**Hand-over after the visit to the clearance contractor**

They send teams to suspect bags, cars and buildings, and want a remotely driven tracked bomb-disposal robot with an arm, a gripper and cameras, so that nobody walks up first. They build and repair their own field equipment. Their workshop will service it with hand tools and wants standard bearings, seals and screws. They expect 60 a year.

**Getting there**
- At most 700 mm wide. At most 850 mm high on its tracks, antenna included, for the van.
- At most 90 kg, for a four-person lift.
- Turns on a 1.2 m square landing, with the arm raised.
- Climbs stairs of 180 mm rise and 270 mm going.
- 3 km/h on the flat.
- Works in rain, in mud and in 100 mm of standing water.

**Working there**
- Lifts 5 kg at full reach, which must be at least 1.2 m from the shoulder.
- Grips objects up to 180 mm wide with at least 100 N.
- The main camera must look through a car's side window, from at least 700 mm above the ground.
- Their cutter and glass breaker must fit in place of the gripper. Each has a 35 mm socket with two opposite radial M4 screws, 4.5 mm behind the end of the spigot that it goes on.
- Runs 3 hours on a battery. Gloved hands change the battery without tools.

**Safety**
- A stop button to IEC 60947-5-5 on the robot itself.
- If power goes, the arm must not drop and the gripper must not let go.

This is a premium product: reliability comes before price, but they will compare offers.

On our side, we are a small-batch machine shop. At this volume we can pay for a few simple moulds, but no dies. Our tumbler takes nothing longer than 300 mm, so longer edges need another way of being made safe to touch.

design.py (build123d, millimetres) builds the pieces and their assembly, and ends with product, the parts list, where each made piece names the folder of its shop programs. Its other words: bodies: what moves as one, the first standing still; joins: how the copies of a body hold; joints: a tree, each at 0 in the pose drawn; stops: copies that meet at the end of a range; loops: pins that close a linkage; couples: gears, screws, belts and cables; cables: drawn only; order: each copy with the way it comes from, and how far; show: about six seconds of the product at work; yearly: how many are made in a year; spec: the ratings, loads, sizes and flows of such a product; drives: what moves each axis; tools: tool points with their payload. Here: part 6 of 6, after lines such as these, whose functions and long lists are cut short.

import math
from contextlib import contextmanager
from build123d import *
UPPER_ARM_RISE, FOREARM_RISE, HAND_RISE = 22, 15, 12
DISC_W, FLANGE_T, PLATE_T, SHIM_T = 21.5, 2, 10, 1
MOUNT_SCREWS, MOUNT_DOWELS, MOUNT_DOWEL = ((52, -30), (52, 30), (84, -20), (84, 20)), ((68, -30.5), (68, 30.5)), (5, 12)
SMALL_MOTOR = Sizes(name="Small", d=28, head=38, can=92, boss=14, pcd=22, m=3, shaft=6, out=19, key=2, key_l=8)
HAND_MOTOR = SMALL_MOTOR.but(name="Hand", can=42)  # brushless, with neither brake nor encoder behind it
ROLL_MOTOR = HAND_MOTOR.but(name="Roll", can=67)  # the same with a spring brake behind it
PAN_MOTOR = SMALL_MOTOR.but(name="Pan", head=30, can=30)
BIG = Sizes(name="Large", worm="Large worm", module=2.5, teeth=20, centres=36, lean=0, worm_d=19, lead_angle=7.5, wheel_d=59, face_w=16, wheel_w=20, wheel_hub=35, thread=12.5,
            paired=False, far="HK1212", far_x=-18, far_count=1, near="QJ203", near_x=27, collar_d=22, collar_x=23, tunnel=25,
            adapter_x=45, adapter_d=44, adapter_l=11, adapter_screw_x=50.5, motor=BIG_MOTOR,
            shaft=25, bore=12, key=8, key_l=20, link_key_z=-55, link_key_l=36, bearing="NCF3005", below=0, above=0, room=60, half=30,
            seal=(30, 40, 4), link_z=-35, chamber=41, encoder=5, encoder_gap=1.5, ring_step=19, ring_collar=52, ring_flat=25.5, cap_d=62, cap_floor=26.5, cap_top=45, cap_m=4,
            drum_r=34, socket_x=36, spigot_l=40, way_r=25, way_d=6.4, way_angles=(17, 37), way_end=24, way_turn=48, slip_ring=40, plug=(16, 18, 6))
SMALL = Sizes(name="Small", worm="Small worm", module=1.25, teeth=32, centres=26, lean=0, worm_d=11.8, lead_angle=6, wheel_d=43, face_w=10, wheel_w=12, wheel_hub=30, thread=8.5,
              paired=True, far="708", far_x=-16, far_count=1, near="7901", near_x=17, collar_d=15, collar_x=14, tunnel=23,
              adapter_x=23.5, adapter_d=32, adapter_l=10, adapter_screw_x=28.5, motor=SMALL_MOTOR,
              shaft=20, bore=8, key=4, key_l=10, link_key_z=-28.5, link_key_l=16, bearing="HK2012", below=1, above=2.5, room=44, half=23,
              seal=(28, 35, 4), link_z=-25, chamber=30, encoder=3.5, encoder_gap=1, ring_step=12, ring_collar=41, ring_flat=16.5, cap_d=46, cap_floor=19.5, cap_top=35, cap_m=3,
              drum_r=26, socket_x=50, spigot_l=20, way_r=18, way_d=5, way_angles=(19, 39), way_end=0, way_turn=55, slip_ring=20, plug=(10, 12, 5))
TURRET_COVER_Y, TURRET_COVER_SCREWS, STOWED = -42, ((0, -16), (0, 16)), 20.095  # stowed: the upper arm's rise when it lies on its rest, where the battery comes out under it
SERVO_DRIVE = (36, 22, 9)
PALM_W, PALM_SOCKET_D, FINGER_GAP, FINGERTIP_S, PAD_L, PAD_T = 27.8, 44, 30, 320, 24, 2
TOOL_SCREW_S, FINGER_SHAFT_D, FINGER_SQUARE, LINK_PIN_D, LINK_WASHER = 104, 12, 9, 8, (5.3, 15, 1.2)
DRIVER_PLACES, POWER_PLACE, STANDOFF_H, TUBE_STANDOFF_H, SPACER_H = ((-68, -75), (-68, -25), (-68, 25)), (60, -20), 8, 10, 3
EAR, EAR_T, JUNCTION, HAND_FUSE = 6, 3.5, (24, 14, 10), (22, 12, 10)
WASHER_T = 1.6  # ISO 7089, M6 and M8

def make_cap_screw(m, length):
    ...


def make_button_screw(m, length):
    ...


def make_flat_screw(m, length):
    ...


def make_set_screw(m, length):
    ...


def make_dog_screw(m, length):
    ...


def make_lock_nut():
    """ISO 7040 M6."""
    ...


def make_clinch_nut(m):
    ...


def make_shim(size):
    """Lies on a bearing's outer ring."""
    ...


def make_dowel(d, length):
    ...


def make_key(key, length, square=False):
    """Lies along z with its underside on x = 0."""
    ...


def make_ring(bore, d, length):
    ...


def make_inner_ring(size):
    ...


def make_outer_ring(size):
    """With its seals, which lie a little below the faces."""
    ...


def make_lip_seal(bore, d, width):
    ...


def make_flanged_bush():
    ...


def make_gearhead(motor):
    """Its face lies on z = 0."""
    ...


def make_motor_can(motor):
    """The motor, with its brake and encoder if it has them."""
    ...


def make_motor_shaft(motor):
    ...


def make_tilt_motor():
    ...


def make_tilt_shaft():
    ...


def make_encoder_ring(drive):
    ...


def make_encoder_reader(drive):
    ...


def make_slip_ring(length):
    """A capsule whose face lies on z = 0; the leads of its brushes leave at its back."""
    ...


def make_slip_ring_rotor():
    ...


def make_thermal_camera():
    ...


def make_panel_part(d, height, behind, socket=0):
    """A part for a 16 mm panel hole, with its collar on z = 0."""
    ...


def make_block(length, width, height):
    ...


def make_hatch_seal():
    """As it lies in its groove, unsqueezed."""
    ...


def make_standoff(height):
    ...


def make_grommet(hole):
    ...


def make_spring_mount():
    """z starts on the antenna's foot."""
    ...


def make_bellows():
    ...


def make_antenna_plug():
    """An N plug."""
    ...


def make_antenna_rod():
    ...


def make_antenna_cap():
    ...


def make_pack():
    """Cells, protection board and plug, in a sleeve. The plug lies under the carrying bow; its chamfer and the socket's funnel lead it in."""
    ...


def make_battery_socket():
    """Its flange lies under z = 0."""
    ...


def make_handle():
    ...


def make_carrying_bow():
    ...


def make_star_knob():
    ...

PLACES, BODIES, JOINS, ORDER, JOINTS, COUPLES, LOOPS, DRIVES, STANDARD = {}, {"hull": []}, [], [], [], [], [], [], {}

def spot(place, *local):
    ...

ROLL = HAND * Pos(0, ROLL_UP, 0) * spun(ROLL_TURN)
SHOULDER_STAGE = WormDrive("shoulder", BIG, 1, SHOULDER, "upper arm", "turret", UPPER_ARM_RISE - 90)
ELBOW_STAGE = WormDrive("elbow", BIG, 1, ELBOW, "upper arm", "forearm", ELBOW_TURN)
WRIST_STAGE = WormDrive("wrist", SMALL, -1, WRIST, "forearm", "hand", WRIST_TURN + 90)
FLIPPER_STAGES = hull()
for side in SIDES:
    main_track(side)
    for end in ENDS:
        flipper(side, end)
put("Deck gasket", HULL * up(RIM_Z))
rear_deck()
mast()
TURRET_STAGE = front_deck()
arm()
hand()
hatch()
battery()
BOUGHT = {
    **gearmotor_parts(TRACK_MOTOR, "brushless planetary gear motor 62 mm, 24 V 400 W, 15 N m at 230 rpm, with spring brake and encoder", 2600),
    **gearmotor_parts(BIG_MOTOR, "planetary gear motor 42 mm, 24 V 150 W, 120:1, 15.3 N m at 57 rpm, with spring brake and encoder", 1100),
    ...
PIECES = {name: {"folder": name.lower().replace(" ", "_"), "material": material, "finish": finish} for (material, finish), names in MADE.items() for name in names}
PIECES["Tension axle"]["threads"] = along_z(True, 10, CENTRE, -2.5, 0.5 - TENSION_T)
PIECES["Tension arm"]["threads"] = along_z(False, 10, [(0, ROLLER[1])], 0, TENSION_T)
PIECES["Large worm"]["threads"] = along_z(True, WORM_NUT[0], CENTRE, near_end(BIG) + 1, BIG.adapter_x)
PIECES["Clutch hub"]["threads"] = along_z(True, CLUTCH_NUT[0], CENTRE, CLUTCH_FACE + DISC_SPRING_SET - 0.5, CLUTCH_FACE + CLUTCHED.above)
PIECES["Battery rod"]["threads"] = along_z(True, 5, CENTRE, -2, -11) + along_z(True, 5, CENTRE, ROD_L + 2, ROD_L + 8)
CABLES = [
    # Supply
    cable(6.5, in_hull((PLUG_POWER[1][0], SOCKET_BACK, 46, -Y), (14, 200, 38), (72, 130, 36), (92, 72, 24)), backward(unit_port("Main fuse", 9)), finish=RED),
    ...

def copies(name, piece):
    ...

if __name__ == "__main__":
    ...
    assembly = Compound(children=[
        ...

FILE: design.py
        *copies("Shim ring", make_ring(25, 29, SHIM_T)),  # Shim ring
        *copies("Bearing 6001 inner ring", make_inner_ring("6001")),  # Bearing 6001 inner ring
        *copies("Bearing 6001 outer ring", make_outer_ring("6001")),  # Bearing 6001 outer ring
        *copies("Lock nut M6", make_lock_nut()),  # Lock nut M6
        *copies("Washer M8", make_ring(8.4, 16, WASHER_T)),  # Washer M8
        *copies("Clinch nut M6", make_clinch_nut(6)),  # Clinch nut M6
        *copies("Clinch nut M4", make_clinch_nut(4)),  # Clinch nut M4
        *copies("Hatch seal", make_hatch_seal()),  # Hatch seal
        *copies("Lip seal 30x40x7", make_lip_seal(30, 40, 7)),  # Lip seal 30x40x7
        *copies("Lip seal 30x40x4", make_lip_seal(30, 40, 4)),  # Lip seal 30x40x4
        *copies("Lip seal 28x35x4", make_lip_seal(28, 35, 4)),  # Lip seal 28x35x4
        *copies("Grommet 10", make_grommet(10)),  # Grommet 10
        *copies("Grommet 12", make_grommet(12)),  # Grommet 12
        *copies("Grommet 14", make_grommet(14)),  # Grommet 14
        *copies("Clinch nut M5", make_clinch_nut(5)),  # Clinch nut M5
        *copies("Battery socket", make_battery_socket()),  # Battery socket
        *copies("Spring mount", make_spring_mount()),  # Spring mount
        *copies("Bellows", make_bellows()),  # Bellows
        *copies("Antenna plug", make_antenna_plug()),  # Antenna plug
        *copies("Antenna rod", make_antenna_rod()),  # Antenna rod
        *copies("Antenna cap", make_antenna_cap()),  # Antenna cap
        *copies("Cable bush", make_ring(5, 10, 4)),  # Cable bush
        *copies("Pan gearhead", make_gearhead(PAN_MOTOR)),  # Pan gearhead
        *copies("Pan motor shaft", make_motor_shaft(PAN_MOTOR)),  # Pan motor shaft
        *copies("Pan motor", make_motor_can(PAN_MOTOR)),  # Pan motor
        *copies("Junction block", make_block(*JUNCTION)),  # Junction block
        *copies("Hand fuse", make_block(*HAND_FUSE)),  # Hand fuse
        *copies("Servo drive", make_block(*SERVO_DRIVE)),  # Servo drive
        *copies("Joint plug", make_block(*BIG.plug)),  # Joint plug
        *copies("Wrist plug", make_block(*SMALL.plug)),  # Wrist plug
        *copies("Tilt motor", make_tilt_motor()),  # Tilt motor

        *copies("Tilt motor shaft", make_tilt_shaft()),  # Tilt motor shaft
        *copies("Bearing 6802 inner ring", make_inner_ring("6802")),  # Bearing 6802 inner ring
        *copies("Bearing 6802 outer ring", make_outer_ring("6802")),  # Bearing 6802 outer ring
        *copies("Thermal camera", make_thermal_camera()),  # Thermal camera
        *copies("Tube standoff", make_standoff(TUBE_STANDOFF_H)),  # Tube standoff
        *copies("Board spacer", make_ring(3.2, 6, SPACER_H)),  # Board spacer
        *copies("Small worm shim", make_shim(SMALL.near)),  # Small worm shim
        *copies("Bearing 708 inner ring", make_inner_ring("708")),  # Bearing 708 inner ring
        *copies("Bearing 708 outer ring", make_outer_ring("708")),  # Bearing 708 outer ring
        *copies("Bearing NCF3005 inner ring", make_inner_ring("NCF3005")),  # Bearing NCF3005 inner ring
        *copies("Bearing NCF3005 outer ring", make_outer_ring("NCF3005")),  # Bearing NCF3005 outer ring
        *copies("Bearing 7901 inner ring", make_inner_ring("7901")),  # Bearing 7901 inner ring
        *copies("Bearing 7901 outer ring", make_outer_ring("7901")),  # Bearing 7901 outer ring
        *copies("Small gearhead", make_gearhead(SMALL_MOTOR)),  # Small gearhead
        *copies("Small motor shaft", make_motor_shaft(SMALL_MOTOR)),  # Small motor shaft
        *copies("Small motor", make_motor_can(SMALL_MOTOR)),  # Small motor
        *copies("Hand gearhead", make_gearhead(HAND_MOTOR)),  # Hand gearhead
        *copies("Hand motor shaft", make_motor_shaft(HAND_MOTOR)),  # Hand motor shaft
        *copies("Hand motor", make_motor_can(HAND_MOTOR)),  # Hand motor
        *copies("Roll gearhead", make_gearhead(ROLL_MOTOR)),  # Roll gearhead
        *copies("Roll motor shaft", make_motor_shaft(ROLL_MOTOR)),  # Roll motor shaft
        *copies("Roll motor", make_motor_can(ROLL_MOTOR)),  # Roll motor
        *copies("Small encoder ring", make_encoder_ring(SMALL)),  # Small encoder ring
        *copies("Small encoder reader", make_encoder_reader(SMALL)),  # Small encoder reader
        *copies("Lip seal 25x32x4", make_lip_seal(25, 32, 4)),  # Lip seal 25x32x4
        *copies("Lip seal 25x40x5", make_lip_seal(25, 40, 5)),  # Lip seal 25x40x5
        *copies("Slip ring", make_slip_ring(SMALL.slip_ring)),  # Slip ring
        *copies("Slip ring rotor", make_slip_ring_rotor()),  # Slip ring rotor
        *copies("Arm slip ring", make_slip_ring(BIG.slip_ring)),  # Arm slip ring
        *copies("Arm slip ring rotor", make_slip_ring_rotor()),  # Arm slip ring rotor
        *copies("Bearing 6807 inner ring", make_inner_ring("6807")),  # Bearing 6807 inner ring
        *copies("Bearing 6807 outer ring", make_outer_ring("6807")),  # Bearing 6807 outer ring
        *copies("Lip seal 35x42x4", make_lip_seal(35, 42, 4)),  # Lip seal 35x42x4
        *copies("Flanged bush", make_flanged_bush()),  # Flanged bush
        *copies("Dowel 5x12", make_dowel(*MOUNT_DOWEL)),  # Dowel 5x12
        *copies("Spring pin 4x22", make_dowel(4, 22)),  # Spring pin 4x22
        *copies("Large washer M5", make_ring(*LINK_WASHER)),  # Large washer M5
        *copies("Battery pack", make_pack()),  # Battery pack
        *copies("Handle", make_handle()),  # Handle
        *copies("Carrying bow", make_carrying_bow()),  # Carrying bow
        *copies("Charge socket", make_panel_part(20, 14, 19, 12)),  # Charge socket
        *copies("Star knob", make_star_knob()),  # Star knob
        *copies("Button screw M3x6", make_button_screw(3, 6)),  # Button screw M3x6
        *copies("Button screw M3x8", make_button_screw(3, 8)),  # Button screw M3x8
        *copies("Button screw M3x10", make_button_screw(3, 10)),  # Button screw M3x10
        *copies("Button screw M4x8", make_button_screw(4, 8)),  # Button screw M4x8
        *copies("Button screw M4x10", make_button_screw(4, 10)),  # Button screw M4x10
        *copies("Button screw M4x12", make_button_screw(4, 12)),  # Button screw M4x12
        *copies("Button screw M4x20", make_button_screw(4, 20)),  # Button screw M4x20
        *copies("Button screw M4x25", make_button_screw(4, 25)),  # Button screw M4x25
        *copies("Button screw M4x30", make_button_screw(4, 30)),  # Button screw M4x30
        *copies("Button screw M5x6", make_button_screw(5, 6)),  # Button screw M5x6
        *copies("Button screw M5x12", make_button_screw(5, 12)),  # Button screw M5x12
        *copies("Button screw M5x16", make_button_screw(5, 16)),  # Button screw M5x16
        *copies("Button screw M5x20", make_button_screw(5, 20)),  # Button screw M5x20
        *copies("Button screw M5x35", make_button_screw(5, 35)),  # Button screw M5x35
        *copies("Button screw M6x16", make_button_screw(6, 16)),  # Button screw M6x16
        *copies("Button screw M6x20", make_button_screw(6, 20)),  # Button screw M6x20
        *copies("Button screw M6x25", make_button_screw(6, 25)),  # Button screw M6x25
        *copies("Button screw M10x16", make_button_screw(10, 16)),  # Button screw M10x16
        *copies("Cap screw M3x10", make_cap_screw(3, 10)),  # Cap screw M3x10
        *copies("Cap screw M3x16", make_cap_screw(3, 16)),  # Cap screw M3x16
        *copies("Cap screw M3x25", make_cap_screw(3, 25)),  # Cap screw M3x25
        *copies("Cap screw M4x12", make_cap_screw(4, 12)),  # Cap screw M4x12
        *copies("Cap screw M4x30", make_cap_screw(4, 30)),  # Cap screw M4x30
        *copies("Cap screw M4x35", make_cap_screw(4, 35)),  # Cap screw M4x35
        *copies("Cap screw M4x40", make_cap_screw(4, 40)),  # Cap screw M4x40
        *copies("Cap screw M5x12", make_cap_screw(5, 12)),  # Cap screw M5x12
        *copies("Cap screw M5x16", make_cap_screw(5, 16)),  # Cap screw M5x16
        *copies("Cap screw M5x25", make_cap_screw(5, 25)),  # Cap screw M5x25
        *copies("Cap screw M6x35", make_cap_screw(6, 35)),  # Cap screw M6x35
        *copies("Cap screw M8x25", make_cap_screw(8, 25)),  # Cap screw M8x25
        *copies("Flat screw M3x10", make_flat_screw(3, 10)),  # Flat screw M3x10
        *copies("Flat screw M3x12", make_flat_screw(3, 12)),  # Flat screw M3x12
        *copies("Flat screw M4x8", make_flat_screw(4, 8)),  # Flat screw M4x8
        *copies("Flat screw M4x10", make_flat_screw(4, 10)),  # Flat screw M4x10
        *copies("Flat screw M4x12", make_flat_screw(4, 12)),  # Flat screw M4x12
        *copies("Flat screw M4x16", make_flat_screw(4, 16)),  # Flat screw M4x16
        *copies("Flat screw M4x20", make_flat_screw(4, 20)),  # Flat screw M4x20
        *copies("Flat screw M5x10", make_flat_screw(5, 10)),  # Flat screw M5x10
        *copies("Key 3x14", make_key(3, 14)),  # Key 3x14
        *copies("Key 4x16", make_key(4, 16)),  # Key 4x16
        *copies("Square key 4x10", make_key(4, 10, square=True)),  # Square key 4x10
        *copies("Key 8x20", make_key(8, 20)),  # Key 8x20
        *copies("Key 8x36", make_key(8, 36)),  # Key 8x36
        *copies("Square key 8x16", make_key(8, 16, square=True)),  # Square key 8x16
        *copies("Square key 8x20", make_key(8, 20, square=True)),  # Square key 8x20
        *copies("Set screw M4x8", make_set_screw(4, 8)),  # Set screw M4x8
        *copies("Dog screw M5x12", make_dog_screw(5, 12)),  # Dog screw M5x12
        *copies("Set screw M6x6", make_set_screw(6, 6)),  # Set screw M6x6
    ])

product = {
    "name": "Tracked bomb-disposal robot with four flippers and a five-axis arm",
    "yearly": 60,
    "pieces": {**PIECES, **BOUGHT, **STANDARD},
    "bodies": BODIES,
    "joins": JOINS,
    # Each range is what the joint can do; in poses where the arm would meet the hull or itself, the controller stops it sooner.
    "joints": JOINTS,
    "stops": [{"joint": "shoulder", "at": STOWED - UPPER_ARM_RISE, "between": ["Lower tube-1", "Arm rest-1"]}],
    "loops": LOOPS,
    "couples": COUPLES,
    "drives": DRIVES,
    "tools": [{"on": "Palm-1", "at": spot(ROLL, 0, 0, FINGERTIP_S - PAD_L / 2), "payload_kg": 5}],
    "cables": CABLES,
    "order": ORDER,
    "show": [{"move": {"left track": 240, "right track": 240, "shoulder": 60, "elbow": 40, "pan": 40, "tilt": -30}, "seconds": 1.2},
             {"move": {"shoulder": 135, "elbow": 70, "wrist": 20, "grip": 40, "pan": -15}, "seconds": 1.5},
             {"move": {"grip": 15, "roll": 90}, "seconds": 0.8},
             {"move": {"shoulder": 80, "elbow": 50, "wrist": -20, "turret": -60, "pan": -60, "tilt": 0}, "seconds": 1.3},
             {"move": {"front flippers": -25, "rear flippers": 25, "left track": 120, "right track": 120}, "seconds": 0.8},
             {"move": {"front flippers": 0, "rear flippers": 0, "left track": 0, "right track": 0, "shoulder": 0, "elbow": 0, "wrist": 0, "roll": 0, "grip": 0, "turret": 0, "pan": 0}, "seconds": 1.4}],
    "spec": {"grams": 79000, "volts": 25.2, "watts": 1200, "run_hours": 3},
}
